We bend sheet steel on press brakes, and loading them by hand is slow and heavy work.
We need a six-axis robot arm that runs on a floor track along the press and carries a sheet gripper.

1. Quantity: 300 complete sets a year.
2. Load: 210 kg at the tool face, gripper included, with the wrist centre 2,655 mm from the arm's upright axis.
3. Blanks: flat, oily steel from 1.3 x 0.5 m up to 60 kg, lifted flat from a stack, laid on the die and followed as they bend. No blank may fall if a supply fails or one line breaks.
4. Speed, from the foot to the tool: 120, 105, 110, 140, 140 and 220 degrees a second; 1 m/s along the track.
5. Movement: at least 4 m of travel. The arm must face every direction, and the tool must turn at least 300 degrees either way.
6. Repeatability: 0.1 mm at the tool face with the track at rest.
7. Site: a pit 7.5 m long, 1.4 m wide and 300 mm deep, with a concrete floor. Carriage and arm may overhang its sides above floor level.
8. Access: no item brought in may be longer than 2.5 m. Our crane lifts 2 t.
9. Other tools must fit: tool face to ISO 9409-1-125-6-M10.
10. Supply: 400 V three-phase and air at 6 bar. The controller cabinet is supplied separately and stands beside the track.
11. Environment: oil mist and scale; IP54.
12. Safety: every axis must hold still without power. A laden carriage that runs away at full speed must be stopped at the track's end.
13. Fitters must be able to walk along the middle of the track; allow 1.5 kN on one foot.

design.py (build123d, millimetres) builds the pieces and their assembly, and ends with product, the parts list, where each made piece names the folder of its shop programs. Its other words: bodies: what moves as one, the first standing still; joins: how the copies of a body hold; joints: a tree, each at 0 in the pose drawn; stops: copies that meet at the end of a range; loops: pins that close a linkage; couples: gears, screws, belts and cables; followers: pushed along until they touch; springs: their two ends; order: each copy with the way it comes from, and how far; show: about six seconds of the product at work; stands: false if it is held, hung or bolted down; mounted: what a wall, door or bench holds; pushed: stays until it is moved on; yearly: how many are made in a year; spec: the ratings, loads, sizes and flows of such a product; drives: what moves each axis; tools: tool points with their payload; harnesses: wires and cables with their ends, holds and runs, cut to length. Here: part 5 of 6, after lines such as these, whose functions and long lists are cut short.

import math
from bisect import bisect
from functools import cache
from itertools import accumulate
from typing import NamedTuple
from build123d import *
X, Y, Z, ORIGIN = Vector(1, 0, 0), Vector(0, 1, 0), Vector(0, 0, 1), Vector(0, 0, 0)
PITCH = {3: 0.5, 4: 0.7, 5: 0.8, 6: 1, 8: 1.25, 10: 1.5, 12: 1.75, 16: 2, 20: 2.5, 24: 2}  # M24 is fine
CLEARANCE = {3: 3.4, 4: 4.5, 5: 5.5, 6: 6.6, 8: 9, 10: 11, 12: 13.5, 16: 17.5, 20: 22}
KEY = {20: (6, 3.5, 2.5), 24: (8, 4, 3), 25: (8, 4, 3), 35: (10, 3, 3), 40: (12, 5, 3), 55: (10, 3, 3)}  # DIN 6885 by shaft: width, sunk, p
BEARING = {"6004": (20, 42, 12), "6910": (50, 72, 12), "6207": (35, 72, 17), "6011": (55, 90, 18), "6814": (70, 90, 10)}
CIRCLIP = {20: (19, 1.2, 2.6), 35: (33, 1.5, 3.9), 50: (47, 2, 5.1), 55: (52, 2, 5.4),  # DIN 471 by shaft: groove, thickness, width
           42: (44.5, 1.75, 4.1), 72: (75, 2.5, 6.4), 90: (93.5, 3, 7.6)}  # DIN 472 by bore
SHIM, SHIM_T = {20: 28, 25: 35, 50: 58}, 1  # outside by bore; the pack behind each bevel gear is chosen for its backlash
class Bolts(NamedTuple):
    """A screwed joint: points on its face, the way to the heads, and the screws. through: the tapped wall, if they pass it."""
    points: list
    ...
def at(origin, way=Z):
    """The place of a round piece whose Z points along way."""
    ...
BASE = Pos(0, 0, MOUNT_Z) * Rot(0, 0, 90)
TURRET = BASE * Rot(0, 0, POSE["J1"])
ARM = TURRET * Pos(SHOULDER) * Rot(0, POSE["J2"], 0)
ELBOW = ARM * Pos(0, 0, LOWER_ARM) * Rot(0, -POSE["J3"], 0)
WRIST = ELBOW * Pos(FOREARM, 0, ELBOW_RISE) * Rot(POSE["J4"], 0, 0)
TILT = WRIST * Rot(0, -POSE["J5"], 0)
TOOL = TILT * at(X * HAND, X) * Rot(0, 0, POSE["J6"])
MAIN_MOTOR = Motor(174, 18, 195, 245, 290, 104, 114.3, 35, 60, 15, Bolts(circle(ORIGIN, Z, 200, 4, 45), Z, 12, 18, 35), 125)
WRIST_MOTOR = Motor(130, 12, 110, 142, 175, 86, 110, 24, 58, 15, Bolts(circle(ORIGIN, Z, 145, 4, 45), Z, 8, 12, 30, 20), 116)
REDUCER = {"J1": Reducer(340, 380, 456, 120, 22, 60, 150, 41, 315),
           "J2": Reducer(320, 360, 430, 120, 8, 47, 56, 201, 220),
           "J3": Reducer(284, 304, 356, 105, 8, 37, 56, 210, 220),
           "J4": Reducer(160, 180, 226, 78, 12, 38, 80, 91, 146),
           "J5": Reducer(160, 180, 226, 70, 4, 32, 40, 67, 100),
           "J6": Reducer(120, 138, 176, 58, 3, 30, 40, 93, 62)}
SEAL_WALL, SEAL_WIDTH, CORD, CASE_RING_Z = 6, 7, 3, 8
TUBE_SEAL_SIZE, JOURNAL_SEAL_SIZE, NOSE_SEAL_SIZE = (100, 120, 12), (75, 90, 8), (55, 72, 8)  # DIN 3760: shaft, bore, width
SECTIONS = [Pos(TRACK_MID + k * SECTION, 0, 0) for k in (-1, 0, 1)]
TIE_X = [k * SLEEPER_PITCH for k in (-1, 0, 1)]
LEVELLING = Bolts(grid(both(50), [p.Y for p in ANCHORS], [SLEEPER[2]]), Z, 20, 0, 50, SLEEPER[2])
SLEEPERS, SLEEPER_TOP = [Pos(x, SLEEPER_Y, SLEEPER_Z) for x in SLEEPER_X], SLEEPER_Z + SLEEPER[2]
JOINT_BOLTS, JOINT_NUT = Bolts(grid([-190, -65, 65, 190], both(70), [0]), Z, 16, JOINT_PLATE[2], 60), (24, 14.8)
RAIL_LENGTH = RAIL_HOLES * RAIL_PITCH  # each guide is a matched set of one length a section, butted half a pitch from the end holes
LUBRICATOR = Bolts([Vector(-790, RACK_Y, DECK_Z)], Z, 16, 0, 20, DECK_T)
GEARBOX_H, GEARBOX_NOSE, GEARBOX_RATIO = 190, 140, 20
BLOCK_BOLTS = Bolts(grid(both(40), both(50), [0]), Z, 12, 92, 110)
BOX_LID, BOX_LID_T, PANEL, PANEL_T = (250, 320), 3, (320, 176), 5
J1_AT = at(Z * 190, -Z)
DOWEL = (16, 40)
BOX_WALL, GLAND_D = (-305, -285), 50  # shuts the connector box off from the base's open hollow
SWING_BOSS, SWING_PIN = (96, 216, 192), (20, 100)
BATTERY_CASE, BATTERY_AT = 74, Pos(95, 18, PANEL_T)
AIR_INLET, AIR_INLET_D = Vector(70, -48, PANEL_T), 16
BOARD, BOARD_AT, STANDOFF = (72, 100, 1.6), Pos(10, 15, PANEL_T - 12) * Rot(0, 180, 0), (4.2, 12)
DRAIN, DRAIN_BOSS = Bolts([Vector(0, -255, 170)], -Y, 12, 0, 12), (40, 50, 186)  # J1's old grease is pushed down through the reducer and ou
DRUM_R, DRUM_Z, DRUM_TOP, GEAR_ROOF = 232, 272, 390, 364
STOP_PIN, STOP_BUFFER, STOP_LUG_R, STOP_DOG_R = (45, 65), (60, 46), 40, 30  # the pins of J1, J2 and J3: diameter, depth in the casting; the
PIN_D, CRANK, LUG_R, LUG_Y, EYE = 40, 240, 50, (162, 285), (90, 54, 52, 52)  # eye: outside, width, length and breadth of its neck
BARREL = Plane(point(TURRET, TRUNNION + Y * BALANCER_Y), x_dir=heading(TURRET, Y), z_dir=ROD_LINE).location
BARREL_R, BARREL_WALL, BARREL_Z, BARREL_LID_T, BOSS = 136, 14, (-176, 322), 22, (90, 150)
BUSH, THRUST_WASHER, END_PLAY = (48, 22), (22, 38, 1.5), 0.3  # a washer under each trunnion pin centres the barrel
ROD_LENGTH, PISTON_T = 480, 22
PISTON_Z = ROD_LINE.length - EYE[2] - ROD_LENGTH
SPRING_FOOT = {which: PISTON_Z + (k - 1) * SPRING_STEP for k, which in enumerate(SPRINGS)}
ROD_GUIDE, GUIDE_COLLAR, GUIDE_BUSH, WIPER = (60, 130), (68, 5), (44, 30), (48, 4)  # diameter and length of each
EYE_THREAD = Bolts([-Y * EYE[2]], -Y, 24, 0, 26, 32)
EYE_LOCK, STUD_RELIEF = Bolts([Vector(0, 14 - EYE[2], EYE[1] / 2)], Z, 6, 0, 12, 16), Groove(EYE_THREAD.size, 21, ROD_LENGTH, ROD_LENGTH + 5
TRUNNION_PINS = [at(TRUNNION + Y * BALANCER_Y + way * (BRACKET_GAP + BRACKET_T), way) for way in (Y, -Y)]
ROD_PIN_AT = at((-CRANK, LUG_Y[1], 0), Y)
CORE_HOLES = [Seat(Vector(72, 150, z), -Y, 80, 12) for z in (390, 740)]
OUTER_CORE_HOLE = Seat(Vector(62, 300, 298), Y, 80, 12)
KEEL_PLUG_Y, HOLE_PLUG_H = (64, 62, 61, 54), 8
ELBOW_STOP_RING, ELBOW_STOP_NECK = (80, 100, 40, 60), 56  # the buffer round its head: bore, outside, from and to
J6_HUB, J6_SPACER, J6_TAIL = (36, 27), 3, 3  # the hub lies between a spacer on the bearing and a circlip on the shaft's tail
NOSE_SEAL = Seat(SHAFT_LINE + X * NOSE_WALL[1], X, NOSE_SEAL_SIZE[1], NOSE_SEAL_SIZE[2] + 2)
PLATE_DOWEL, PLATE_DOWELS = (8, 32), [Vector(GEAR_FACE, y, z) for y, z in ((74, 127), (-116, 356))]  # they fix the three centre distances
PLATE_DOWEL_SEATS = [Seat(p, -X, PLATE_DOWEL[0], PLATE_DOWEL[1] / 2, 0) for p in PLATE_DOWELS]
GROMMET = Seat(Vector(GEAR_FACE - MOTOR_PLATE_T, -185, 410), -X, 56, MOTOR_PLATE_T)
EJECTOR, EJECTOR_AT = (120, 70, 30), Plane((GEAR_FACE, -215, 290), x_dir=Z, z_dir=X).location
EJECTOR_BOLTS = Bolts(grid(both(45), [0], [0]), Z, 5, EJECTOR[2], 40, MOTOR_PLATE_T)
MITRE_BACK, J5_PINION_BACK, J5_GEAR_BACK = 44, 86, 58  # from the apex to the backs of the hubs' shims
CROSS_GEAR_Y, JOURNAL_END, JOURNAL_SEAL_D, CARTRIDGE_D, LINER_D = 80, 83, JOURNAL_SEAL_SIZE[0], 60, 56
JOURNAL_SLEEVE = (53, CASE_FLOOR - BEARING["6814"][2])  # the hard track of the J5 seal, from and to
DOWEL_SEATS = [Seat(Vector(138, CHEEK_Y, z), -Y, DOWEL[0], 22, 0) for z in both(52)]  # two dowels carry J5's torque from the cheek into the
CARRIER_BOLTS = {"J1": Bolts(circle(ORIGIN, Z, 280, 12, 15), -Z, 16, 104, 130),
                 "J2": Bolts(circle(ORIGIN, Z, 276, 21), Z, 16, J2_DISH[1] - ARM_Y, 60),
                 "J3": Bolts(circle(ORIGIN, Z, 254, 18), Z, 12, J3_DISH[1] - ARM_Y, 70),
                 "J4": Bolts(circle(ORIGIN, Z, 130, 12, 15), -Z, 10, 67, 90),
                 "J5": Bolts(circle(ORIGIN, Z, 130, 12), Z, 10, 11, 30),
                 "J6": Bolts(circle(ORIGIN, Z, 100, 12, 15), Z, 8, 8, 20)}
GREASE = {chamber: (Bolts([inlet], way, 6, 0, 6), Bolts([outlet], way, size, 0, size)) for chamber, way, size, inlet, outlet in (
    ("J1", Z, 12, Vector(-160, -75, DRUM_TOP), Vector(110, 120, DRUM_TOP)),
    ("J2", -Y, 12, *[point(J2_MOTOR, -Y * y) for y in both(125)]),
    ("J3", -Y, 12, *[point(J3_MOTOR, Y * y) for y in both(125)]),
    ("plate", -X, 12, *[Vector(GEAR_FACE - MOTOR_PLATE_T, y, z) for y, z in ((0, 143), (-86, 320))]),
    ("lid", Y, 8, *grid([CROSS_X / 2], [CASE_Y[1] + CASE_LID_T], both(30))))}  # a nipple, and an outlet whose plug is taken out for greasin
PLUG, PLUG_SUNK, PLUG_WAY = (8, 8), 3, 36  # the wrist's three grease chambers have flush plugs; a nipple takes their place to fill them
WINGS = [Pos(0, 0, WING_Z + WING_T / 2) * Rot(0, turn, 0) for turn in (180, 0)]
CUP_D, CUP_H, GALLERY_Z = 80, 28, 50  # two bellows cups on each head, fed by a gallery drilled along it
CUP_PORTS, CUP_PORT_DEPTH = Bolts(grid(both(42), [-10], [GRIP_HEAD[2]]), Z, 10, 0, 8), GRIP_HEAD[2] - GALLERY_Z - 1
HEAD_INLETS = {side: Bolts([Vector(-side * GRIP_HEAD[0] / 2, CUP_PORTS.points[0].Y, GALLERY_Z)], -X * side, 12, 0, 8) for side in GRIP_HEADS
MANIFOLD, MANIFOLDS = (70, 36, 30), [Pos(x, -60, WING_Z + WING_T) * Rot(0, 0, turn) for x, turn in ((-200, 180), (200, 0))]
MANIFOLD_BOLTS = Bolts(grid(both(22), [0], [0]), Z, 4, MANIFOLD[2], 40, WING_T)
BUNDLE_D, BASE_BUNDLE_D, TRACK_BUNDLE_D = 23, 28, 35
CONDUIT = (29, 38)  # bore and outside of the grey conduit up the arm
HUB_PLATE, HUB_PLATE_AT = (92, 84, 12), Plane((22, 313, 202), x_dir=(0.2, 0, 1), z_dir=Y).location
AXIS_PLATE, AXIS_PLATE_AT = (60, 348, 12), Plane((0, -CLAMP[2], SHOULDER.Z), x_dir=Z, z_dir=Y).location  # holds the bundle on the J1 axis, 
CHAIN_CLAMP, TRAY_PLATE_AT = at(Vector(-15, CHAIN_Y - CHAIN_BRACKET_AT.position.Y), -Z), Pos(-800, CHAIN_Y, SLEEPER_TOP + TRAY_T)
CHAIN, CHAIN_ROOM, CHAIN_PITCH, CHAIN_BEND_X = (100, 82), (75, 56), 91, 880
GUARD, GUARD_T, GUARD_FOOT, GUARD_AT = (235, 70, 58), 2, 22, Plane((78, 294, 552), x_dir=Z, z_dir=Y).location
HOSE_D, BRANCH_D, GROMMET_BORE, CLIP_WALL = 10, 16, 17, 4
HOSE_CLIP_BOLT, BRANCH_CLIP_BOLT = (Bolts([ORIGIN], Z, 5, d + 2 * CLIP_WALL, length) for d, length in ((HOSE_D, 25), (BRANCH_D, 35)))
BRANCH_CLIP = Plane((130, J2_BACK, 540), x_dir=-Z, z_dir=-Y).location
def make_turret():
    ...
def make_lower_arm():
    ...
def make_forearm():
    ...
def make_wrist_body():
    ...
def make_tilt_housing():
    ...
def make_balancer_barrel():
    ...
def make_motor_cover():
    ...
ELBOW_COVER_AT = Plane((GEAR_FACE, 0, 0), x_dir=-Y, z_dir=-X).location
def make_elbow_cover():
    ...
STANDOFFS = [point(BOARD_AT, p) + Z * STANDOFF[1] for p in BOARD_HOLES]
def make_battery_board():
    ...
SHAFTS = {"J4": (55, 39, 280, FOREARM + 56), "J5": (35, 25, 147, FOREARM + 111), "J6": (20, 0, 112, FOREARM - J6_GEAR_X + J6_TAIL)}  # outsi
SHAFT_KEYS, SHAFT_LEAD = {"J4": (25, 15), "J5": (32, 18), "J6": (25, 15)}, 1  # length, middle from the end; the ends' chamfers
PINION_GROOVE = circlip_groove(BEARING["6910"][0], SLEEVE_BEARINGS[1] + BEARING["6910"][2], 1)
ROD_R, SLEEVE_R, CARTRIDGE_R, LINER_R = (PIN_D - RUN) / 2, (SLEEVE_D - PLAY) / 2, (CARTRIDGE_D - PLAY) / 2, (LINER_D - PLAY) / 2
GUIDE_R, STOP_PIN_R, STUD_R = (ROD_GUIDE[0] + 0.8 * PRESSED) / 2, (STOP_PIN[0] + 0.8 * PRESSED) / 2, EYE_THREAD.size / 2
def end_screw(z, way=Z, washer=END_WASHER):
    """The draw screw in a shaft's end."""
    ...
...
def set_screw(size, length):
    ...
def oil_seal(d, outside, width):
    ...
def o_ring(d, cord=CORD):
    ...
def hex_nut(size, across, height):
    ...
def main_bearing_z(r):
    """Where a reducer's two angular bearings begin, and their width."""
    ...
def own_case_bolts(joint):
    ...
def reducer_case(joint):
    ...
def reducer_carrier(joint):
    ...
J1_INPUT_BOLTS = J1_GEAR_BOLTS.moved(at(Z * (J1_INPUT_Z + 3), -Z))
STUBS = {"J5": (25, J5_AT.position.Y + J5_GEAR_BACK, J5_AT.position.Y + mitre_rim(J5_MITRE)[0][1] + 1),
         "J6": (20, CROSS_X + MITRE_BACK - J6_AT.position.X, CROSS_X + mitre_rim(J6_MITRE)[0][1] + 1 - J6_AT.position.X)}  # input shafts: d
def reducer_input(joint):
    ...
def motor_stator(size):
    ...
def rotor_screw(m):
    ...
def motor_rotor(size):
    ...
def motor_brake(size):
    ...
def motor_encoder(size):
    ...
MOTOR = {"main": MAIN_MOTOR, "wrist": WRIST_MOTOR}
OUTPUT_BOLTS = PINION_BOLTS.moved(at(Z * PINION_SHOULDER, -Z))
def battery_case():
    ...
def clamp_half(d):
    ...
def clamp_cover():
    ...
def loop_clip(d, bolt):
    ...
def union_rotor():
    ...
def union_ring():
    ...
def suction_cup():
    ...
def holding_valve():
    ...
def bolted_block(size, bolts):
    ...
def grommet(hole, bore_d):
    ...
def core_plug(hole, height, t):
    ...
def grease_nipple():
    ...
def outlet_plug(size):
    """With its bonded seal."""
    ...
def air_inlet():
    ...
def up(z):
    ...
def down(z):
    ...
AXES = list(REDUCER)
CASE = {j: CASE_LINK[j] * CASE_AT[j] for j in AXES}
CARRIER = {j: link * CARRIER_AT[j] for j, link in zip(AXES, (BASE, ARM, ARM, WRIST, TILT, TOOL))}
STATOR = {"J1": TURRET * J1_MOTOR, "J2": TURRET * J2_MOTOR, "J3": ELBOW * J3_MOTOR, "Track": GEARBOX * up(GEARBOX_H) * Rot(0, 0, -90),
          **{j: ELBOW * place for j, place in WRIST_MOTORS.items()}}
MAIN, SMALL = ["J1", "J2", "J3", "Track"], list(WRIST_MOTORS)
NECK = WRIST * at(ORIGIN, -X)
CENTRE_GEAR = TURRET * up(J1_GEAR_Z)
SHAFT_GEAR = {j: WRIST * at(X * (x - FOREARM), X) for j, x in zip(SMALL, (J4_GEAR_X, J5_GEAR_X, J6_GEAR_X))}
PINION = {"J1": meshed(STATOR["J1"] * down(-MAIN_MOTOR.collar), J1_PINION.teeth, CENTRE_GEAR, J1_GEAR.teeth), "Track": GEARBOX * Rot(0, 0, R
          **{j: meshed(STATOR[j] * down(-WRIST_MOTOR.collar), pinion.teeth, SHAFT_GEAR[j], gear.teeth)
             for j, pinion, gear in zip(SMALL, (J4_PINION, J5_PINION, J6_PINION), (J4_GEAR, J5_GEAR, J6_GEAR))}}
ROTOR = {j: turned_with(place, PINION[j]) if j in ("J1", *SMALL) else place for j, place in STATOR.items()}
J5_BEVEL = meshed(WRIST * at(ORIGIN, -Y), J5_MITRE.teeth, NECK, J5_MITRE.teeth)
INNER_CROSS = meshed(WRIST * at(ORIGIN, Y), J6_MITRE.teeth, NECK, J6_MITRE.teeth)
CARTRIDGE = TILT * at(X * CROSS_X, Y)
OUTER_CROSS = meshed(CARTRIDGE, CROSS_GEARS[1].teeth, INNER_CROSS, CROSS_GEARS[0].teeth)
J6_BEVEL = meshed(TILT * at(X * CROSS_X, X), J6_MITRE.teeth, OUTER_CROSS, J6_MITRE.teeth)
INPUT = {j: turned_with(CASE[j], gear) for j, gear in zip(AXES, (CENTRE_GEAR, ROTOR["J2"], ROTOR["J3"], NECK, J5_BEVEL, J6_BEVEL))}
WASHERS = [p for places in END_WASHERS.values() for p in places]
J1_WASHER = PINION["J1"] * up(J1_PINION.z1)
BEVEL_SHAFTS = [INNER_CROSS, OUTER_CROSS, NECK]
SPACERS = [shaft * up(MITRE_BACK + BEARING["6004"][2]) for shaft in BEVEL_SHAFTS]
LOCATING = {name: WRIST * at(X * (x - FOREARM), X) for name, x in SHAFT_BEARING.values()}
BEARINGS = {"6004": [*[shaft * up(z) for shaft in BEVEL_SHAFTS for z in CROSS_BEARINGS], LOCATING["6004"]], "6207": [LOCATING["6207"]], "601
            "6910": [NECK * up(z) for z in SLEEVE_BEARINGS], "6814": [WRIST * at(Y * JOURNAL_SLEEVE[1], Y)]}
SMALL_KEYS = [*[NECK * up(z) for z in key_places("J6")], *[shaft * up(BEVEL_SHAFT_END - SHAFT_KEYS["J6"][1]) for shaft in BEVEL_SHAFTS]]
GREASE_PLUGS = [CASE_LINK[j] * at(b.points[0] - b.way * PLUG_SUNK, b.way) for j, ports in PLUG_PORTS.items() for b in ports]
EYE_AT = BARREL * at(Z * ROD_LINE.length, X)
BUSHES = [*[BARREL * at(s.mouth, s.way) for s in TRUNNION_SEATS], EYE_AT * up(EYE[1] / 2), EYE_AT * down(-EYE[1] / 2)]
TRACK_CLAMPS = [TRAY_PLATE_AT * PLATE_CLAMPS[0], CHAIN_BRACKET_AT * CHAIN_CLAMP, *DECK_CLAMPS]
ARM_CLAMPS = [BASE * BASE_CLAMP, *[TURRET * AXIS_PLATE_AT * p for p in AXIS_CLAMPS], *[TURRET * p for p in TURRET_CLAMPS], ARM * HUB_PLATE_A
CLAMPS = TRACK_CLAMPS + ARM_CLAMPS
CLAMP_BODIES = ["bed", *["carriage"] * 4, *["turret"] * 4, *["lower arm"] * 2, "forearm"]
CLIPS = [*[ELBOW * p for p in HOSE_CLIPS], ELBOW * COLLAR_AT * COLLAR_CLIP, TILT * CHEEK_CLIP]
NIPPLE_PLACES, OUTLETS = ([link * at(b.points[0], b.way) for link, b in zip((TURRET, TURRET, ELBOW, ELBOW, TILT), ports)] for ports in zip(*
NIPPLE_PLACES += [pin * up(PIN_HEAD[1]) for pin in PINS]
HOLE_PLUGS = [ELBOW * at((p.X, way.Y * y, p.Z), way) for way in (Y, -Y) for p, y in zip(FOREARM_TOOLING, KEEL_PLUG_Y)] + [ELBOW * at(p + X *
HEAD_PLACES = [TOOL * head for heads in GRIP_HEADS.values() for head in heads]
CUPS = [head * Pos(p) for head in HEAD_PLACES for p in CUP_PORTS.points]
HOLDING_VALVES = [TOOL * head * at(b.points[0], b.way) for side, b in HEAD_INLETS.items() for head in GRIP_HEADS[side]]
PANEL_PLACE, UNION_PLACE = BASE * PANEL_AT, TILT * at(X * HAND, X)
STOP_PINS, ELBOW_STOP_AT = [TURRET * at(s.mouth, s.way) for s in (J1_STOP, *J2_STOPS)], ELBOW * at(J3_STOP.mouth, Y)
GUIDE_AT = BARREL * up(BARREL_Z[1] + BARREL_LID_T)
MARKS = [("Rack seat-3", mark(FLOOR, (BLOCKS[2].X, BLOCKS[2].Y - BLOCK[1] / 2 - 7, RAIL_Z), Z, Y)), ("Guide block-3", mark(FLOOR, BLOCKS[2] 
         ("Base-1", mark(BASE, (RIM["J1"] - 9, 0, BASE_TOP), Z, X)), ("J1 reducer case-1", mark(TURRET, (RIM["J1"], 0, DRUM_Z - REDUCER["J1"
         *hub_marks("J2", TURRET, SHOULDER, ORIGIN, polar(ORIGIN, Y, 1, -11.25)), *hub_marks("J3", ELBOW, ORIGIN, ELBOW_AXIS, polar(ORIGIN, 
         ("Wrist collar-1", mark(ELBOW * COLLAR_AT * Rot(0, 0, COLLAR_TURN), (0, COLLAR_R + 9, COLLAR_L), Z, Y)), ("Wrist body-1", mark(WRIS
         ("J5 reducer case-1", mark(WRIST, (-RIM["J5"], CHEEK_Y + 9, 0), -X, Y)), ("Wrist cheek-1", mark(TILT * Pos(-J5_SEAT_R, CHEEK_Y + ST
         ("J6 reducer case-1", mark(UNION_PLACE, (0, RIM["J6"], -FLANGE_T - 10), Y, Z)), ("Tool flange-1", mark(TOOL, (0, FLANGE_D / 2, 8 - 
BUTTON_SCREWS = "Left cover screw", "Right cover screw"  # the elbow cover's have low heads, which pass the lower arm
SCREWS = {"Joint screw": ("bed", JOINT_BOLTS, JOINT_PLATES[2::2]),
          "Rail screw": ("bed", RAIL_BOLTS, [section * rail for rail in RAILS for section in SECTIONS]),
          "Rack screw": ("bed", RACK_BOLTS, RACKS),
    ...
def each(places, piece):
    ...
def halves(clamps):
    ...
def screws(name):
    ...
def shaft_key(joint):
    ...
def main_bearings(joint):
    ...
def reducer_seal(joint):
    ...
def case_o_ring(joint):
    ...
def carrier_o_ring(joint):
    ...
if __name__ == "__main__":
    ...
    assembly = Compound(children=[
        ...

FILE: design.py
        PANEL_PLACE * BATTERY_AT * battery_case(),  # Battery case-1
        PANEL_PLACE * Pos(AIR_INLET) * air_inlet(),  # Air inlet-1
        PANEL_PLACE * at(AIR_INLET - Z * PANEL_T, -Z) * hex_nut(16, 24, 8),  # Inlet nut-1
        *each([PANEL_PLACE * at(p, -Z) for p in STANDOFFS], plain_ring(3, STANDOFF[0], 0, STANDOFF[1])),  # Standoff
        PANEL_PLACE * BOARD_AT * make_battery_board(),  # Battery board-1
        BASE * Pos(J1_AT.position) * make_cable_tube(),  # Cable tube-1
        BASE * Pos(J1_AT.position) * make_tube_liner(),  # Tube liner-1
        TURRET * make_turret(),  # Turret-1
        TURRET * up(DRUM_TOP) * oil_seal(*TUBE_SEAL_SIZE),  # Tube seal-1
        CENTRE_GEAR * make_j1_centre_gear(),  # J1 centre gear-1
        PINION["J1"] * make_j1_pinion(),  # J1 pinion-1
        J1_WASHER * make_pinion_washer(),  # Pinion washer-1
        *each(SCREWS["Fork pocket screw"][2], make_fork_pocket()),  # Fork pocket
        *each(STOP_PINS, make_stop_pin()),  # Stop pin
        *each(STOP_PINS, plain_ring(2 * STOP_PIN_R, STOP_BUFFER[0], 0, STOP_BUFFER[1])),  # Stop buffer
        ELBOW_STOP_AT * make_elbow_stop(),  # Elbow stop-1
        ELBOW_STOP_AT * plain_ring(*ELBOW_STOP_RING),  # Elbow buffer-1
        CASE["J1"] * reducer_case("J1"),  # J1 reducer case-1
        CARRIER["J1"] * reducer_carrier("J1"),  # J1 reducer carrier-1
        INPUT["J1"] * reducer_input("J1"),  # J1 reducer input-1
        *main_bearings("J1"),  # J1 main bearing
        reducer_seal("J1"),  # J1 oil seal-1
        carrier_o_ring("J1"),  # J1 O-ring-1
        case_o_ring("J1"),  # J1 case O-ring-1
        CASE["J2"] * reducer_case("J2"),  # J2 reducer case-1
        CARRIER["J2"] * reducer_carrier("J2"),  # J2 reducer carrier-1
        INPUT["J2"] * reducer_input("J2"),  # J2 reducer input-1
        *main_bearings("J2"),  # J2 main bearing
        reducer_seal("J2"),  # J2 oil seal-1
        carrier_o_ring("J2"),  # J2 O-ring-1
        case_o_ring("J2"),  # J2 case O-ring-1
        CASE["J3"] * reducer_case("J3"),  # J3 reducer case-1
        CARRIER["J3"] * reducer_carrier("J3"),  # J3 reducer carrier-1
        INPUT["J3"] * reducer_input("J3"),  # J3 reducer input-1
        *main_bearings("J3"),  # J3 main bearing
        reducer_seal("J3"),  # J3 oil seal-1
        carrier_o_ring("J3"),  # J3 O-ring-1
        case_o_ring("J3"),  # J3 case O-ring-1
        CASE["J4"] * reducer_case("J4"),  # J4 reducer case-1
        CARRIER["J4"] * reducer_carrier("J4"),  # J4 reducer carrier-1
        INPUT["J4"] * reducer_input("J4"),  # J4 reducer input-1
        *main_bearings("J4"),  # J4 main bearing
        reducer_seal("J4"),  # J4 oil seal-1
        carrier_o_ring("J4"),  # J4 O-ring-1
        case_o_ring("J4"),  # J4 case O-ring-1
        CASE["J5"] * reducer_case("J5"),  # J5 reducer case-1
        CARRIER["J5"] * reducer_carrier("J5"),  # J5 reducer carrier-1
        INPUT["J5"] * reducer_input("J5"),  # J5 reducer input-1
        *main_bearings("J5"),  # J5 main bearing
        reducer_seal("J5"),  # J5 oil seal-1
        carrier_o_ring("J5"),  # J5 O-ring-1
        case_o_ring("J5"),  # J5 case O-ring-1
        CASE["J6"] * reducer_case("J6"),  # J6 reducer case-1
        CARRIER["J6"] * reducer_carrier("J6"),  # J6 reducer carrier-1
        INPUT["J6"] * reducer_input("J6"),  # J6 reducer input-1
        *main_bearings("J6"),  # J6 main bearing
        reducer_seal("J6"),  # J6 oil seal-1
        carrier_o_ring("J6"),  # J6 O-ring-1
        case_o_ring("J6"),  # J6 case O-ring-1
        *each([STATOR[j] for j in MAIN], motor_stator("main")),  # Main stator
        *each([ROTOR[j] for j in MAIN], motor_rotor("main")),  # Main rotor
        *each([STATOR[j] for j in MAIN], motor_brake("main")),  # Main brake
        *each([STATOR[j] for j in MAIN], motor_encoder("main")),  # Main encoder
        *each([STATOR[j] * up(0.4 * CORD) for j in MAIN], o_ring(MAIN_MOTOR.o_ring)),  # Main motor O-ring
        *each([STATOR[j] for j in SMALL], motor_stator("wrist")),  # Wrist stator
        *each([ROTOR[j] for j in SMALL], motor_rotor("wrist")),  # Wrist rotor
        *each([STATOR[j] for j in SMALL], motor_brake("wrist")),  # Wrist brake
        *each([STATOR[j] for j in SMALL], motor_encoder("wrist")),  # Wrist encoder
        *each([STATOR[j] * up(0.4 * CORD) for j in SMALL], o_ring(WRIST_MOTOR.o_ring)),  # Wrist motor O-ring
        *each([STATOR[j] for j in MAIN[:3]], make_motor_cover()),  # Motor cover
        BARREL * make_balancer_barrel(),  # Balancer barrel-1
        BARREL * up(BARREL_Z[1]) * make_barrel_lid(),  # Barrel lid-1
        BARREL * down(BARREL_Z[0]) * make_barrel_cap(),  # Barrel cap-1
        BARREL * up(PISTON_Z) * make_spring_plate(),  # Spring plate-1
        BARREL * up(PISTON_Z) * make_balancer_rod(),  # Balancer rod-1
        BARREL * up(SPRING_FOOT["outer"]) * make_outer_spring(),  # Outer spring-1
        BARREL * up(SPRING_FOOT["middle"]) * make_middle_spring(),  # Middle spring-1
        BARREL * up(SPRING_FOOT["inner"]) * make_inner_spring(),  # Inner spring-1
        EYE_AT * make_rod_eye(),  # Rod eye-1
        EYE_AT * Pos(0, EYE_LOCK.points[0].Y, STUD_R + EYE_LOCK.length) * set_screw(EYE_LOCK.size, EYE_LOCK.length),  # Eye set screw-1
        GUIDE_AT * make_rod_guide(),  # Rod guide-1
        *each([GUIDE_AT * up(-WIPER[1] - GUIDE_BUSH[1]), GUIDE_AT * up(-ROD_GUIDE[1])], plain_ring(PIN_D, GUIDE_BUSH[0], 0, GUIDE_BUSH[1])),  # Guide bush
        GUIDE_AT * plain_ring(2 * ROD_R, WIPER[0], -WIPER[1], 0),  # Rod wiper-1
        *each(BUSHES, make_pivot_bush()),  # Pivot bush
        *each([bush * up(-BUSH[1]) for bush in BUSHES[:2]], plain_ring(*THRUST_WASHER[:2], 0, THRUST_WASHER[2])),  # Thrust washer
        *each([TURRET * p for p in TRUNNION_PINS], make_trunnion_pin()),  # Trunnion pin
        ARM * ROD_PIN_AT * make_rod_pin(),  # Rod pin-1
        ARM * make_lower_arm(),  # Lower arm-1
        *each([ARM * at(s.mouth, s.way) for s in CORE_HOLES], core_plug(CORE_HOLES[0].d, 10, 1.5)),  # Core plug
        ARM * at(OUTER_CORE_HOLE.mouth, Y) * core_plug(OUTER_CORE_HOLE.d, 10, 1.5),  # Outer core plug-1
        *each(HOLE_PLUGS, core_plug(CLEARANCE[10], HOLE_PLUG_H, 0.8)),  # Hole plug
        TRAY_PLATE_AT * make_clamp_plate(),  # Clamp plate-1
        TURRET * AXIS_PLATE_AT * make_axis_plate(),  # Axis plate-1
        ARM * HUB_PLATE_AT * make_hub_plate(),  # Hub plate-1
        ARM * GUARD_AT * make_cable_guard(),  # Cable guard-1
        *each(halves(TRACK_CLAMPS), clamp_half(TRACK_BUNDLE_D)),  # Track clamp
        *each(halves(ARM_CLAMPS[:2]), clamp_half(BASE_BUNDLE_D)),  # Base clamp
        *each(halves(ARM_CLAMPS[2:4]), clamp_half(BUNDLE_D)),  # Cable clamp
        *each(halves(ARM_CLAMPS[4:]), clamp_half(CONDUIT[1])),  # Conduit clamp
        *each(CLAMPS, clamp_cover()),  # Clamp cover
        ELBOW * make_forearm(),  # Forearm-1
        ELBOW * make_motor_plate(),  # Motor plate-1
        ELBOW * at(GROMMET.mouth, GROMMET.way) * grommet(GROMMET, GROMMET_BORE),  # Grommet-1
        ELBOW * ELBOW_COVER_AT * make_elbow_cover(),  # Elbow cover-1
        PINION["J4"] * make_j4_pinion(),  # J4 pinion-1
        PINION["J5"] * make_j5_pinion(),  # J5 pinion-1
        PINION["J6"] * make_j6_pinion(),  # J6 pinion-1
        SHAFT_GEAR["J4"] * make_j4_gear(),  # J4 gear-1
        SHAFT_GEAR["J5"] * make_j5_gear(),  # J5 gear-1
        SHAFT_GEAR["J6"] * make_j6_gear(),  # J6 gear-1
        SHAFT_GEAR["J6"] * up(J6_HUB[1]) * make_gear_spacer(),  # Gear spacer-1
        NECK * make_j4_shaft(),  # J4 shaft-1
        NECK * make_j5_shaft(),  # J5 shaft-1
        NECK * make_j6_shaft(),  # J6 shaft-1
        NECK * up(760) * make_inner_steady_bush(),  # Inner steady bush-1
        *each([NECK * up(z) for z in key_places("J4")], shaft_key("J4")),  # J4 key
        *each([NECK * up(z) for z in key_places("J5")], shaft_key("J5")),  # J5 key
        *each(SMALL_KEYS, shaft_key("J6")),  # J6 key
        *each(WASHERS, make_end_washer()),  # End washer
        *each(BEARINGS["6004"], inner_ring("6004")),  # Bearing 6004 inner
        *each(BEARINGS["6004"], outer_ring("6004")),  # Bearing 6004 outer
        *each(BEARINGS["6910"], inner_ring("6910")),  # Bearing 6910 inner
        *each(BEARINGS["6910"], outer_ring("6910")),  # Bearing 6910 outer
        *each(BEARINGS["6207"], inner_ring("6207")),  # Bearing 6207 inner
        *each(BEARINGS["6207"], outer_ring("6207")),  # Bearing 6207 outer
        *each(BEARINGS["6011"], inner_ring("6011")),  # Bearing 6011 inner
        *each(BEARINGS["6011"], outer_ring("6011")),  # Bearing 6011 outer
        *each(BEARINGS["6814"], inner_ring("6814")),  # Bearing 6814 inner
        *each(BEARINGS["6814"], outer_ring("6814")),  # Bearing 6814 outer
        LOCATING["6011"] * up(BEARING["6011"][2]) * circlip(55),  # Circlip 55-1
        LOCATING["6207"] * up(BEARING["6207"][2]) * circlip(35),  # Circlip 35-1
        *each([LOCATING["6004"] * up(BEARING["6004"][2]), SHAFT_GEAR["J6"] * down(0)], circlip(20)),  # Circlip 20
        LOCATING["6011"] * down(0) * circlip(90),  # Circlip 90-1
        LOCATING["6207"] * down(0) * circlip(72),  # Circlip 72-1
        LOCATING["6004"] * down(0) * circlip(42),  # Circlip 42-1
        NECK * up(PINION_GROOVE.z0) * circlip(50),  # Circlip 50-1
        *each([place * up(MITRE_BACK) for place in (*BEVEL_SHAFTS, J6_BEVEL)], shim(20)),  # Shim 20
        J5_BEVEL * up(J5_GEAR_BACK) * shim(25),  # Shim 25-1
        NECK * up(J5_PINION_BACK) * shim(50),  # Shim 50-1

        ELBOW * at(NOSE_SEAL.mouth, X) * make_seal_plate(),  # Seal plate-1
        ELBOW * at(NOSE_SEAL.mouth - X * NOSE_SEAL.depth, -X) * oil_seal(*NOSE_SEAL_SIZE),  # Nose seal-1
        *each(GREASE_PLUGS, set_screw(*PLUG)),  # Grease plug
        *each([ELBOW * at(s.mouth + X * s.depth, -X) for s in PLATE_DOWEL_SEATS], dowel(*PLATE_DOWEL)),  # Plate dowel
        ELBOW * COLLAR_AT * make_wrist_collar(),  # Wrist collar-1
        *each(CLIPS, loop_clip(HOSE_D, HOSE_CLIP_BOLT)),  # Hose clip
        TURRET * BRANCH_CLIP * loop_clip(BRANCH_D, BRANCH_CLIP_BOLT),  # Branch clip-1
        WRIST * make_wrist_body(),  # Wrist body-1
        NECK * make_bevel_sleeve(),  # Bevel sleeve-1
        NECK * make_j5_bevel_pinion(),  # J5 bevel pinion-1
        J5_BEVEL * make_j5_bevel_gear(),  # J5 bevel gear-1
        J6_BEVEL * make_j6_bevel_gear(),  # J6 bevel gear-1
        *each(BEVEL_SHAFTS, make_bevel_shaft()),  # Bevel shaft
        *each(SPACERS, make_bearing_spacer()),  # Bearing spacer
        *each(SPACERS, make_inner_spacer()),  # Inner spacer
        NECK * up(CROSS_GEAR_Y) * make_j6_coupling(),  # J6 coupling-1
        WRIST * at(Y * JOURNAL_SLEEVE[1], -Y) * make_journal_sleeve(),  # Journal sleeve-1
        INNER_CROSS * up(CROSS_GEAR_Y) * make_inner_cross_gear(),  # Inner cross gear-1
        OUTER_CROSS * up(CROSS_GEAR_Y) * make_outer_cross_gear(),  # Outer cross gear-1
        INNER_CROSS * make_journal_liner(),  # Journal liner-1
        CARTRIDGE * make_bevel_cartridge(),  # Bevel cartridge-1
        TILT * make_tilt_housing(),  # Tilt housing-1
        TILT * at(Y * 58, -Y) * oil_seal(*JOURNAL_SEAL_SIZE),  # Journal seal-1
        TILT * make_gear_lid(),  # Gear lid-1
        TILT * make_wrist_cheek(),  # Wrist cheek-1
        *each([TILT * at(s.mouth + Y * s.depth, -Y) for s in DOWEL_SEATS], dowel(*DOWEL)),  # Cheek dowel
        *each(NIPPLE_PLACES, grease_nipple()),  # Grease nipple
        *each([*OUTLETS[:4], BASE * at(DRAIN.points[0], DRAIN.way)], outlet_plug(DRAIN.size)),  # Outlet plug
        OUTLETS[4] * outlet_plug(GREASE["lid"][1].size),  # Small outlet plug-1
        TOOL * make_tool_flange(),  # Tool flange-1
        TOOL * union_rotor(),  # Union rotor-1
        UNION_PLACE * union_ring(),  # Union ring-1
        TILT * make_torque_arm(),  # Torque arm-1
        TOOL * make_gripper_foot(),  # Gripper foot-1
        TOOL * make_gripper_column(),  # Gripper column-1
        TOOL * make_gripper_beam(),  # Gripper beam-1
        *each([TOOL * p for p in WINGS], make_wing()),  # Wing
        *each(HEAD_PLACES[:2], make_right_head()),  # Right head
        *each(HEAD_PLACES[2:], make_left_head()),  # Left head
        *each(CUPS, suction_cup()),  # Suction cup
        *each(SCREWS["Valve screw"][2], bolted_block(MANIFOLD, MANIFOLD_BOLTS)),  # Vacuum manifold
        *each(HOLDING_VALVES, holding_valve()),  # Holding valve
        ELBOW * EJECTOR_AT * bolted_block(EJECTOR, EJECTOR_BOLTS),  # Ejector-1
        *each([place for _, place in MARKS], make_zero_mark()),  # Zero mark
        *screws("Joint screw"),  # Joint screw
        *screws("Rail screw"),  # Rail screw
        *screws("Rack screw"),  # Rack screw
        *screws("End stop screw"),  # End stop screw
        *screws("Walkway screw"),  # Walkway screw
        *screws("Buffer screw"),  # Buffer screw
        *screws("Block screw"),  # Block screw
        *screws("Gearbox screw"),  # Gearbox screw
        *screws("Drive plate screw"),  # Drive plate screw
        *screws("Jack screw"),  # Jack screw
        *screws("Service unit screw"),  # Service unit screw
        *screws("Service cover screw"),  # Service cover screw
        *screws("Chain bracket screw"),  # Chain bracket screw
        *screws("Chain screw"),  # Chain screw
        *screws("Base screw"),  # Base screw
        *screws("Box lid screw"),  # Box lid screw
        *screws("Panel screw"),  # Panel screw
        *screws("Socket screw"),  # Socket screw
        *screws("Earth screw"),  # Earth screw
        *screws("Earth bar screw"),  # Earth bar screw
        *screws("Earth strap screw"),  # Earth strap screw
        *screws("Bed earth screw"),  # Bed earth screw
        *screws("Board screw"),  # Board screw
        *screws("Tube screw"),  # Tube screw
        *screws("Centre gear screw"),  # Centre gear screw
        *screws("J1 case screw"),  # J1 case screw
        *screws("J2 case screw"),  # J2 case screw
        *screws("J3 case screw"),  # J3 case screw
        *screws("J4 case screw"),  # J4 case screw
        *screws("J5 case screw"),  # J5 case screw
        *screws("J6 case screw"),  # J6 case screw
        *screws("J1 carrier screw"),  # J1 carrier screw
        *screws("J2 carrier screw"),  # J2 carrier screw
        *screws("J3 carrier screw"),  # J3 carrier screw
        *screws("J4 carrier screw"),  # J4 carrier screw
        *screws("J5 carrier screw"),  # J5 carrier screw
        *screws("J6 carrier screw"),  # J6 carrier screw
        *screws("Main motor screw"),  # Main motor screw
        *screws("Wrist motor screw"),  # Wrist motor screw
        *screws("Motor cover screw"),  # Motor cover screw
        *screws("Fork pocket screw"),  # Fork pocket screw
        *screws("Pin screw"),  # Pin screw
        *screws("Barrel lid screw"),  # Barrel lid screw
        *screws("Barrel cap screw"),  # Barrel cap screw
        *screws("Piston screw"),  # Piston screw
        *screws("Axis plate screw"),  # Axis plate screw
        *screws("Hub plate screw"),  # Hub plate screw
        *screws("Guard screw"),  # Guard screw
        *screws("Clamp screw"),  # Clamp screw
        *screws("Clip screw"),  # Clip screw
        *screws("Branch clip screw"),  # Branch clip screw
        *screws("Motor plate screw"),  # Motor plate screw
        *screws("Left cover screw"),  # Left cover screw
        *screws("Right cover screw"),  # Right cover screw
        *screws("Draw screw"),  # Draw screw
        *screws("Pinion screw"),  # Pinion screw
        *screws("Track pinion screw"),  # Track pinion screw
        *screws("Cartridge screw"),  # Cartridge screw
        *screws("Gear lid screw"),  # Gear lid screw
        *screws("Cheek screw"),  # Cheek screw
        *screws("Torque arm screw"),  # Torque arm screw
        *screws("Gripper screw"),  # Gripper screw
        *screws("Wing screw"),  # Wing screw
        *screws("Head screw"),  # Head screw
        *screws("Valve screw"),  # Valve screw
        *screws("Ejector screw"),  # Ejector screw
    ])


# ================================================================ the product
YELLOW, GREY, BLUE, NAVY, RED, WHITE, BLACK = "#ecc62c paint", "#45474a paint", "#3a5f94 paint", "#3b5076 paint", "#c23a35 paint", "#e9e9e4 paint", "#1c1c1e paint"
AMBER = "#d8b030 plastic"
S235, ALLOY, GEAR_STEEL, A356, WROUGHT = "mild steel S235", "alloy steel 42CrMo4", "case-hardening steel 16MnCr5", "aluminium A356", "aluminium 6061-T6"
MADE = [(S235, WHITE, "Sleeper, Bed beam, Cross tie, Joint plate, Rack seat, Rail seat, Walkway, Cable tray, Clamp plate, End stop"),
        (S235, BLUE, "Carriage deck, Base pad, Buffer post, Drive plate, Jack block, Service cover, Chain bracket"),
        (S235, NAVY, "Gripper foot, Gripper column, Gripper beam"), (WROUGHT, NAVY, "Wing"), (WROUGHT, RED, "Left head, Right head"),
        (S235, GREY, "Riser, Box lid, Connector panel"), ("structural steel S355", BLACK, "Fork pocket"),
        (S235, YELLOW, "Hub plate, Axis plate, Cable guard, Barrel lid"), (S235, "zinc steel", "Cable tube, Torque arm, Floor plate"), ("acetal (POM)", "white plastic", "Tube liner"),
        ("structural steel S355", "blackened steel", "Spring plate, Rod eye, Rod guide, Bevel sleeve"), ("structural steel S355", "chrome", "Balancer rod"),
        ("structural steel S355", "zinc steel", "Swing stop"), ("stainless steel 304", "steel", "Zero mark"),
        ("cast iron", GREY, "Base"), ("ductile iron", YELLOW, "Turret, Lower arm, Balancer barrel"),
        (A356, YELLOW, "Forearm, Wrist body, Tilt housing, Gear lid, Wrist cheek, Motor cover, Elbow cover"),
        (WROUGHT, YELLOW, "Motor plate, Wrist collar, Barrel cap"), (WROUGHT, "aluminium", "Seal plate"),
        ("steel C45", "blackened steel", "Rack, End washer, Pinion washer, Bevel cartridge, Journal liner, Bearing spacer, Inner spacer, Gear spacer"),
        (ALLOY, "blackened steel", "Trunnion pin, Rod pin, Tool flange"), (ALLOY, "steel", "J6 coupling"), (ALLOY, YELLOW, "Stop pin, Elbow stop"),
        (GEAR_STEEL, "steel", "Track pinion, J1 centre gear, J1 pinion, J4 pinion, J5 pinion, J6 pinion, J4 gear, J5 gear, J6 gear, "
                              "J5 bevel pinion, J5 bevel gear, J6 bevel gear, Bevel shaft, Inner cross gear, Outer cross gear, Journal sleeve"),
        ("hardened shaft steel", "steel", "J4 shaft, J5 shaft, J6 shaft"), ("spring steel", "blackened steel", "Outer spring, Middle spring, Inner spring"),
        ("phosphor bronze", "bronze", "Pivot bush"), ("sintered bronze", "bronze", "Inner steady bush"), ("FR4", "green plastic", "Battery board")]
REDUCER_KG = dict(zip(AXES, (78, 66, 40, 12, 11, 6)))
MOTOR_NAME = {"Main": "AC servo motor 400 V 5.5 kW 30 N m, 174 flange, with 90 V brake and absolute encoder",
              "Wrist": "AC servo motor 400 V 2.5 kW 12 N m, 130 flange, with 90 V brake and absolute encoder"}
MOTOR_KG = {"Main": 28, "Wrist": 10}
RATING = {"J1": (4300, 12000, 120), "J2": (5100, 14000, 105), "J3": (5300, 9500, 110), "J4": (1400, 2900, 140), "J5": (1380, 2900, 140), "J6": (830, 1500, 220)}  # N m rated and peak, deg/s


def threads(*joints, male=False):
    return [{"male": male, "d": b.size, "pitch": PITCH[b.size], "from": p, "to": p - b.way * (b.length if male else b.depth)} for b in joints for p in b.points]


def stud(size, length, z=0):
    return threads(Bolts([Z * z], Z, size, 0, length), male=True)


def bought(name, finish, grams, material="steel", thread_list=()):
    return {"bought": name, "finish": finish, "material": material, "grams": round(grams), **({"threads": thread_list} if thread_list else {})}


def reducer_pieces(j):
    r, grams = REDUCER[j], REDUCER_KG[j] * 1000
    name = f"two-stage cycloidal reducer {r.flange_d} x {r.height}, ratio {r.ratio}, with angular main bearings"
    input_holes = [J1_INPUT_BOLTS] if j == "J1" else [end_screw(STUBS[j][2], -Z)] if j in STUBS else []
    return {f"{j} reducer case": bought(name, "blackened steel", 0.38 * grams, thread_list=threads(own_case_bolts(j)) if j == "J1" else ()),
            f"{j} reducer carrier": bought(name, "steel", 0.54 * grams, thread_list=threads(CARRIER_BOLTS[j]) if CARRIER_BOLTS[j].way.Z > 0 else ()),
            f"{j} reducer input": bought(name, "steel", 0.04 * grams, thread_list=threads(*input_holes)),
            f"{j} main bearing": bought(name, "steel", 0.17 * r.carrier_d * main_bearing_z(r)[1]),
            f"{j} oil seal": seal_piece(r.carrier_d, r.carrier_d + 2 * SEAL_WALL, SEAL_WIDTH),  # the reducer maker's own size
            f"{j} O-ring": {"bought": f"ORING {r.o_ring}x{CORD}"}, f"{j} case O-ring": {"bought": f"ORING {r.body_d - 5}x{CORD}"}}


def seal_piece(d, outside, width):
    return bought(f"radial shaft seal {d} x {outside} x {width} FKM", "black rubber", d / 4, "rubber FKM")


def motor_pieces(size):
    name, grams, m = MOTOR_NAME[size], MOTOR_KG[size] * 1000, MOTOR[size.lower()]
    return {f"{size} stator": bought(name, BLACK, 0.56 * grams), f"{size} rotor": bought(name, "steel", 0.26 * grams, thread_list=threads(rotor_screw(m))),
            f"{size} brake": bought(name, BLACK, 0.16 * grams), f"{size} encoder": bought(name, "#c0281e plastic", 0.02 * grams, "PBT-GF30"),
            f"{size} motor O-ring": {"bought": f"ORING {m.o_ring}x{CORD}"}}


GUIDE = f"profile rail guide size 45, a matched set of {len(SECTIONS)} butt-jointed rails {RAIL_LENGTH} long, ends ground and marked, with two flanged blocks"
GEARBOX_NAME = f"planetary gearbox size 160, ratio {GEARBOX_RATIO}, with output flange"
UNION = "rotary air union for robot flanges ISO 9409-1-125-6-M10"
PIECES = {
    **{name: {"folder": name.lower().replace(" ", "_"), "material": material, "finish": finish} for material, finish, names in MADE for name in names.split(", ")},
    **{name: {"bought": f"ISO{7380 if name in BUTTON_SCREWS else 4762} M{b.size}x{b.length}", "finish": "blackened steel"} for name, (_, b, _) in SCREWS.items()},
    **{name: piece for j in AXES for name, piece in reducer_pieces(j).items()}, **motor_pieces("Main"), **motor_pieces("Wrist"),
    **{f"Bearing {name} {half}": bought(f"ball bearing {name}-2RS C3", "steel", share * (outside ** 2 - d ** 2) * width / 230)
       for name, (d, outside, width) in BEARING.items() for half, share in (("inner", 0.4), ("outer", 0.6))},
    **{f"Circlip {d}": {**bought(f"circlip DIN {471 if floor < d else 472} {d} x {t}", "blackened steel", d * t * width / 45, "spring steel"), "flexible": True} for d, (floor, t, width) in CIRCLIP.items()},
    **{f"Shim {d}": bought(f"shim rings {d} x {outside}{' with keyway' * (d in KEY)}, a pack of {SHIM_T} mm", "steel", d / 8) for d, outside in SHIM.items()},
    **{f"{j} key": bought(f"parallel key DIN 6885 A {KEY[SHAFTS[j][0]][0]} x 6 x {SHAFT_KEYS[j][0]}", "steel", KEY[SHAFTS[j][0]][0] * SHAFT_KEYS[j][0] / 25) for j in SMALL},
    "Guide rail": bought(GUIDE, "blackened steel", 20000), "Guide block": bought(GUIDE, "steel", 3700, thread_list=threads(BLOCK_BOLTS)),
    "Track gearbox": bought(GEARBOX_NAME, GREY, 11000, thread_list=threads(MAIN_MOTOR.bolts.moved(up(GEARBOX_H)))),
    "Track gearbox output": bought(GEARBOX_NAME, "steel", 6500, thread_list=threads(OUTPUT_BOLTS)), "Track gearbox input": bought(GEARBOX_NAME, "steel", 1500),
    "Track buffer": bought("hydraulic shock absorber for emergency stops, body 64 mm, stroke 100 mm, 5000 J at 1 m/s, with a square flange", "blackened steel", 4700),
    "Joint nut": {"bought": f"ISO4032 M{JOINT_BOLTS.size}"},
    "Stop buffer": bought(f"polyurethane buffer sleeve {STOP_PIN[0]} x {STOP_BUFFER[0]} x {STOP_BUFFER[1]}, 92 Shore A", AMBER, 70, "TPU"),
    "Elbow buffer": bought(f"polyurethane buffer ring {ELBOW_STOP_RING[0]} x {ELBOW_STOP_RING[1]} x {ELBOW_STOP_RING[3] - ELBOW_STOP_RING[2]}, 92 Shore A", AMBER, 70, "TPU"),
    "Guide bush": bought(f"PTFE-lined dry bush ISO 3547 {PIN_D} x {GUIDE_BUSH[0]} x {GUIDE_BUSH[1]}", "steel", 56),
    "Thrust washer": bought("PTFE-lined thrust washer ISO 6525 %d x %d x %g" % THRUST_WASHER, "steel", 8),
    "Rod wiper": bought(f"steel-cased rod wiper {PIN_D} x {WIPER[0]} x {WIPER[1]}", "black rubber", 8, "rubber NBR"),
    "Rack lubricator": bought("automatic grease cartridge 125 ml with M16 holder, lance and brush", "dark grey plastic", 320, "PA6", stud(LUBRICATOR.size, LUBRICATOR.length)),
    "Drive plate washer": {"bought": "ISO7089 M16"}, "Jack nut": {"bought": "ISO4032 M10"}, "Grease plug": {"bought": "ISO4026 M%dx%d" % PLUG},
    **{name: {"bought": f"ISO4026 M{b.size}x{b.length}"} for name, b in (("Eye set screw", EYE_LOCK), ("Levelling screw", LEVELLING))}, "Levelling nut": {"bought": f"ISO4035 M{LEVELLING.size}"},
    **{name: {"bought": "ISO2338 %dx%d" % size} for name, size in (("Plate dowel", PLATE_DOWEL), ("Base dowel", DOWEL), ("Swing pin", SWING_PIN))},
    "Air service unit": bought("air filter and regulator 5 bar, with a pressure switch 24 V and M12 socket", "aluminium", 2100, "aluminium"),
    "Power socket": bought("heavy-duty bulkhead socket size 24 B, 690 V, six modules of 3 poles 40 A and 4 poles 10 A, two leading PE contacts on its frame", "aluminium", 420, "aluminium"),
    "Earth bar": bought("brass earth bar, nine screw terminals to 10 mm2", "brass", 80, "brass"),
    "Signal socket": bought("heavy-duty bulkhead socket size 16 B, 72 poles 250 V 10 A", "aluminium", 240, "aluminium"),
    "Battery case": bought("panel battery case 6 V with lid and four D cells", "black plastic", 680, "ABS"),
    "Air inlet": bought("bulkhead push-in union from 10 to 8 mm hose, M16", "nickel", 45, "brass", stud(AIR_INLET_D, 24)),
    "Inlet nut": {"bought": "ISO4035 M16"}, "Standoff": {"bought": f"STANDOFF M3x{STANDOFF[1]}"},
    "Tube seal": seal_piece(*TUBE_SEAL_SIZE), "Journal seal": seal_piece(*JOURNAL_SEAL_SIZE), "Nose seal": seal_piece(*NOSE_SEAL_SIZE),
    "Energy chain": bought(f"energy chain {CHAIN_ROOM[0]} x {CHAIN_ROOM[1]}, pitch {CHAIN_PITCH}, 34 links, with end brackets", "black plastic", 5600, "PA6-GF30"),
    **{name: bought("core plug DIN 443 80", finish, 85) for name, finish in (("Core plug", YELLOW), ("Outer core plug", BLACK))}, "Hole plug": bought("cup core plug 7/16 in", YELLOW, 2),
    "Cheek dowel": bought(f"hardened dowel pin ISO 8734 {DOWEL[0]} x {DOWEL[1]}", "steel", 62), "Clamp cover": bought("cover plate DIN 3015 group 5", "zinc steel", 48),
    **{name: bought(f"block clamp half DIN 3015 for {d} mm", "black plastic", 35, "PP") for name, d in (("Track clamp", TRACK_BUNDLE_D), ("Base clamp", BASE_BUNDLE_D), ("Cable clamp", BUNDLE_D), ("Conduit clamp", CONDUIT[1]))},
    "Hose clip": bought(f"hose clip for {HOSE_D} mm", "black plastic", 6, "PA6"), "Branch clip": bought(f"cable clip for {BRANCH_D} mm", "black plastic", 14, "PA6"),
    "Grommet": bought(f"split cable grommet {GROMMET.d} for {GROMMET_BORE} mm", "black rubber", 50, "rubber NBR"),
    "Box gland": bought(f"split sealing grommet {GLAND_D}, IP54, with a way for each cable", "black rubber", 45, "rubber NBR"),
    "Grease nipple": bought("grease nipple DIN 71412 A M6", "zinc steel", 3, thread_list=stud(6, 6)),
    **{name: bought(f"hex socket screw plug M{b.size} with bonded seal", "zinc steel", grams, thread_list=stud(b.size, b.length))
       for name, b, grams in (("Outlet plug", DRAIN, 18), ("Small outlet plug", GREASE["lid"][1], 8))},
    "Union rotor": bought(UNION, "aluminium", 2600, "aluminium"), "Union ring": bought(UNION, "dark grey paint", 1300, "aluminium"),
    "Suction cup": bought(f"bellows suction cup {CUP_D} mm NBR for oily sheet, on an aluminium M10 nipple", "dark grey plastic", 90, "aluminium", stud(CUP_PORTS.size, CUP_PORTS.length)),
    "Holding valve": bought("vacuum non-return valve, M12, with a push-in port for 6 mm hose and a blow-off bypass that opens at 2 bar", "nickel", 25, "brass", stud(HEAD_INLETS[1].size, HEAD_INLETS[1].length)),
    "Vacuum manifold": bought("vacuum manifold, one inlet and two outlets", "aluminium", 170, "aluminium"),
    "Ejector": bought("compact vacuum ejector 24 V, 0.6 bar of vacuum from 4 bar of air, at most 120 l/min, with non-return valve and vacuum switch, suction normally open, blow-off normally closed, M12 socket", "aluminium", 560, "aluminium")}
PIECES["Balancer rod"]["threads"], PIECES["Rod eye"]["threads"] = stud(EYE_THREAD.size, EYE_THREAD.length, ROD_LENGTH + EYE_THREAD.length), threads(EYE_THREAD, EYE_LOCK)


def some(name, *numbers):
    return [f"{name}-{k}" for k in numbers]


def first(name, count):
    return some(name, *range(1, count + 1))


def ones(names):
    return [f"{name}-1" for name in names.split(", ")]


def screw_copies(name, k):
    """The screws of that name at their k-th place."""
    count = len(SCREWS[name][1].points)
    return some(name, *range(k * count + 1, (k + 1) * count + 1))


def motor_copies(joint):
    """Stator, brake, encoder, O-ring, rotor."""
    size, k = ("Main", MAIN.index(joint)) if joint in MAIN else ("Wrist", SMALL.index(joint))
    return [f"{size} {part}-{k + 1}" for part in ("stator", "brake", "encoder", "motor O-ring", "rotor")]


def case_copies(j):
    return [f"{j} reducer case-1", *first(f"{j} main bearing", 2), f"{j} oil seal-1", f"{j} case O-ring-1"]


def carrier_copies(j):
    return [f"{j} reducer carrier-1", f"{j} O-ring-1"]


def clamp_copies(k):
    pairs = first("Track clamp", 2 * len(TRACK_CLAMPS)) + first("Base clamp", 4) + first("Cable clamp", 4) + first("Conduit clamp", 8)
    return [*pairs[2 * k:2 * k + 2], f"Clamp cover-{k + 1}"]


def bearing(name, k=1):
    return [f"Bearing {name} inner-{k}", f"Bearing {name} outer-{k}"]


def bevel_shaft_copies(k):
    return [f"Bevel shaft-{k}", f"Shim 20-{k}", f"Inner spacer-{k}", f"J6 key-{k + 2}", *some("Bearing 6004 inner", 2 * k - 1, 2 * k)]


BODIES = {
    "bed": [*first("Sleeper", len(SLEEPERS)), "Rack seat-3"],
    "carriage": [*ones("Carriage deck, Track gearbox, Air service unit, Service cover, Chain bracket, Energy chain, Base, Box lid, Connector panel, Power socket, "
                       "Signal socket, Battery case, Air inlet, Inlet nut, Battery board, Cable tube, Drive plate, Jack block, Jack nut, Rack lubricator, Swing pin, Box gland, Earth bar, Tube liner"), "Outlet plug-5",
                 *first("Guide block", 4), *first("Riser", 4), *first("Base pad", 2), *first("Base dowel", 2), *first("Drive plate washer", 4), *first("Standoff", 4),
                 *first("Buffer post", 2), *first("Track buffer", 2), *motor_copies("Track")[:4], *carrier_copies("J1")],
    "swing stop": ["Swing stop-1"],
    "track pinion": ones("Track gearbox output, Track pinion"),
    "track rotor": ["Track gearbox input-1", motor_copies("Track")[4]],
    "turret": [*ones("Turret, Tube seal, Branch clip, Axis plate"), *first("Fork pocket", 2), *first("Stop pin", 3), *first("Stop buffer", 3), *first("Trunnion pin", 2), *first("Motor cover", 2),
               *some("Grease nipple", 1, 2, 6, 7), *first("Outlet plug", 2), *case_copies("J1"), *case_copies("J2"), *motor_copies("J1")[:4], *motor_copies("J2")[:4]],
    "J1 input": ones("J1 reducer input, J1 centre gear"),
    "J1 rotor": [motor_copies("J1")[4], *ones("J1 pinion, Pinion washer")],
    "lower arm": [*ones("Lower arm, Rod pin, Hub plate, Cable guard, Outer core plug"), *first("Core plug", 2), "Grease nipple-8", *carrier_copies("J2"), *carrier_copies("J3")],
    "J2 rotor": [motor_copies("J2")[4], "J2 reducer input-1"],
    "barrel": [*ones("Balancer barrel, Barrel lid, Barrel cap, Outer spring, Middle spring, Inner spring, Rod guide, Rod wiper"), *first("Pivot bush", 2), *first("Guide bush", 2), *first("Thrust washer", 2)],
    "rod": [*ones("Balancer rod, Spring plate, Rod eye, Eye set screw"), *some("Pivot bush", 3, 4)],
    "forearm": [*ones("Forearm, Motor plate, Grommet, Elbow cover, Wrist collar, Bearing 6011 outer, Circlip 90, Seal plate, Nose seal, Ejector"), "Motor cover-3",
                *ones("Elbow stop, Elbow buffer"), *first("Hose clip", 3), *first("Plate dowel", 2), *first("Grease plug", 2),
                *some("Grease nipple", 3, 4), *some("Outlet plug", 3, 4), *first("Hole plug", len(HOLE_PLUGS)), *case_copies("J3"), *case_copies("J4"), *[c for j in ("J3", *SMALL) for c in motor_copies(j)[:4]]],
    "J3 rotor": [motor_copies("J3")[4], "J3 reducer input-1"],
    **{f"{j} rotor": [motor_copies(j)[4], f"{j} pinion-1"] for j in SMALL},
    "J4 shaft": [*ones("J4 shaft, J4 gear, J4 reducer input, Bearing 6011 inner, Bearing 6207 outer, Circlip 55, Circlip 72"), *first("J4 key", 2)],
    "wrist": [*ones("Wrist body, Bevel sleeve, Journal sleeve, Journal liner, Bearing spacer, Bearing 6814 inner"), *first("Bearing 6004 outer", 2),
              *first("Bearing 6910 outer", 2), *some("Grease plug", 3, 4), *carrier_copies("J4"), *case_copies("J5")],
    "J5 shaft": [*ones("J5 shaft, J5 gear, J5 bevel pinion, Bearing 6207 inner, Circlip 35, Circlip 42, Circlip 50, Shim 50"), "Bearing spacer-3", *first("J5 key", 2),
                 *first("Bearing 6910 inner", 2), *some("Bearing 6004 outer", 5, 6, 7)],
    "J5 input": ones("J5 reducer input, J5 bevel gear, Shim 25"),
    "hand": [*ones("Tilt housing, Gear lid, Wrist cheek, Bevel cartridge, Journal seal, Bearing 6814 outer, Union ring, Torque arm"), "Bearing spacer-2", "Hose clip-4",
             *some("Bearing 6004 outer", 3, 4), "Grease nipple-5", "Small outlet plug-1", *some("Grease plug", 5, 6), *first("Cheek dowel", 2), *carrier_copies("J5"), *case_copies("J6")],
    "J6 shaft": [*ones("J6 shaft, J6 gear, J6 coupling, Inner steady bush, Gear spacer"), *first("Circlip 20", 2), *first("J6 key", 2), "Bearing 6004 inner-7", *bevel_shaft_copies(3)],
    "inner cross shaft": [*bevel_shaft_copies(1), "Inner cross gear-1"],
    "outer cross shaft": [*bevel_shaft_copies(2), "Outer cross gear-1"],
    "J6 input": [*ones("J6 reducer input, J6 bevel gear"), "Shim 20-4"],
    "tool": [*ones("Tool flange, Union rotor, Gripper foot, Gripper column, Gripper beam"), *carrier_copies("J6"), *first("Wing", 2),
             *first("Left head", 2), *first("Right head", 2), *first("Suction cup", 8), *first("Holding valve", 4), *first("Vacuum manifold", 2)]}
for screw_name, (owner, _, spots) in SCREWS.items():
    for n in range(len(spots)):
        BODIES[owner if isinstance(owner, str) else owner[n]] += screw_copies(screw_name, n)
for n, owner in enumerate(CLAMP_BODIES):
    BODIES[owner] += clamp_copies(n)
for n, owner in enumerate(SCREWS["Draw screw"][0]):
    BODIES[owner] += some("End washer", n + 1)
for n, (host, _) in enumerate(MARKS, 1):
    next(copies for copies in BODIES.values() if host in copies).append(f"Zero mark-{n}")


def in_section(k, name, count=1):
    return some(name, *range(k * count + 1, (k + 1) * count + 1))

def section_welds(k):
    beams, sleepers = in_section(k, "Bed beam", 2), in_section(k, "Sleeper", len(TIE_X))
    pairs = [(part, beam) for beam in beams for part in sleepers + in_section(k, "Cross tie", len(TIE_X)) + in_section(k, "Joint plate", 2)]
    pairs += [*zip(in_section(k, "Rack seat") + in_section(k, "Rail seat"), beams), *[(f"Cable tray-{k + 1}", sleeper) for sleeper in sleepers]]
    return [[*pair, "weld"] for pair in pairs]
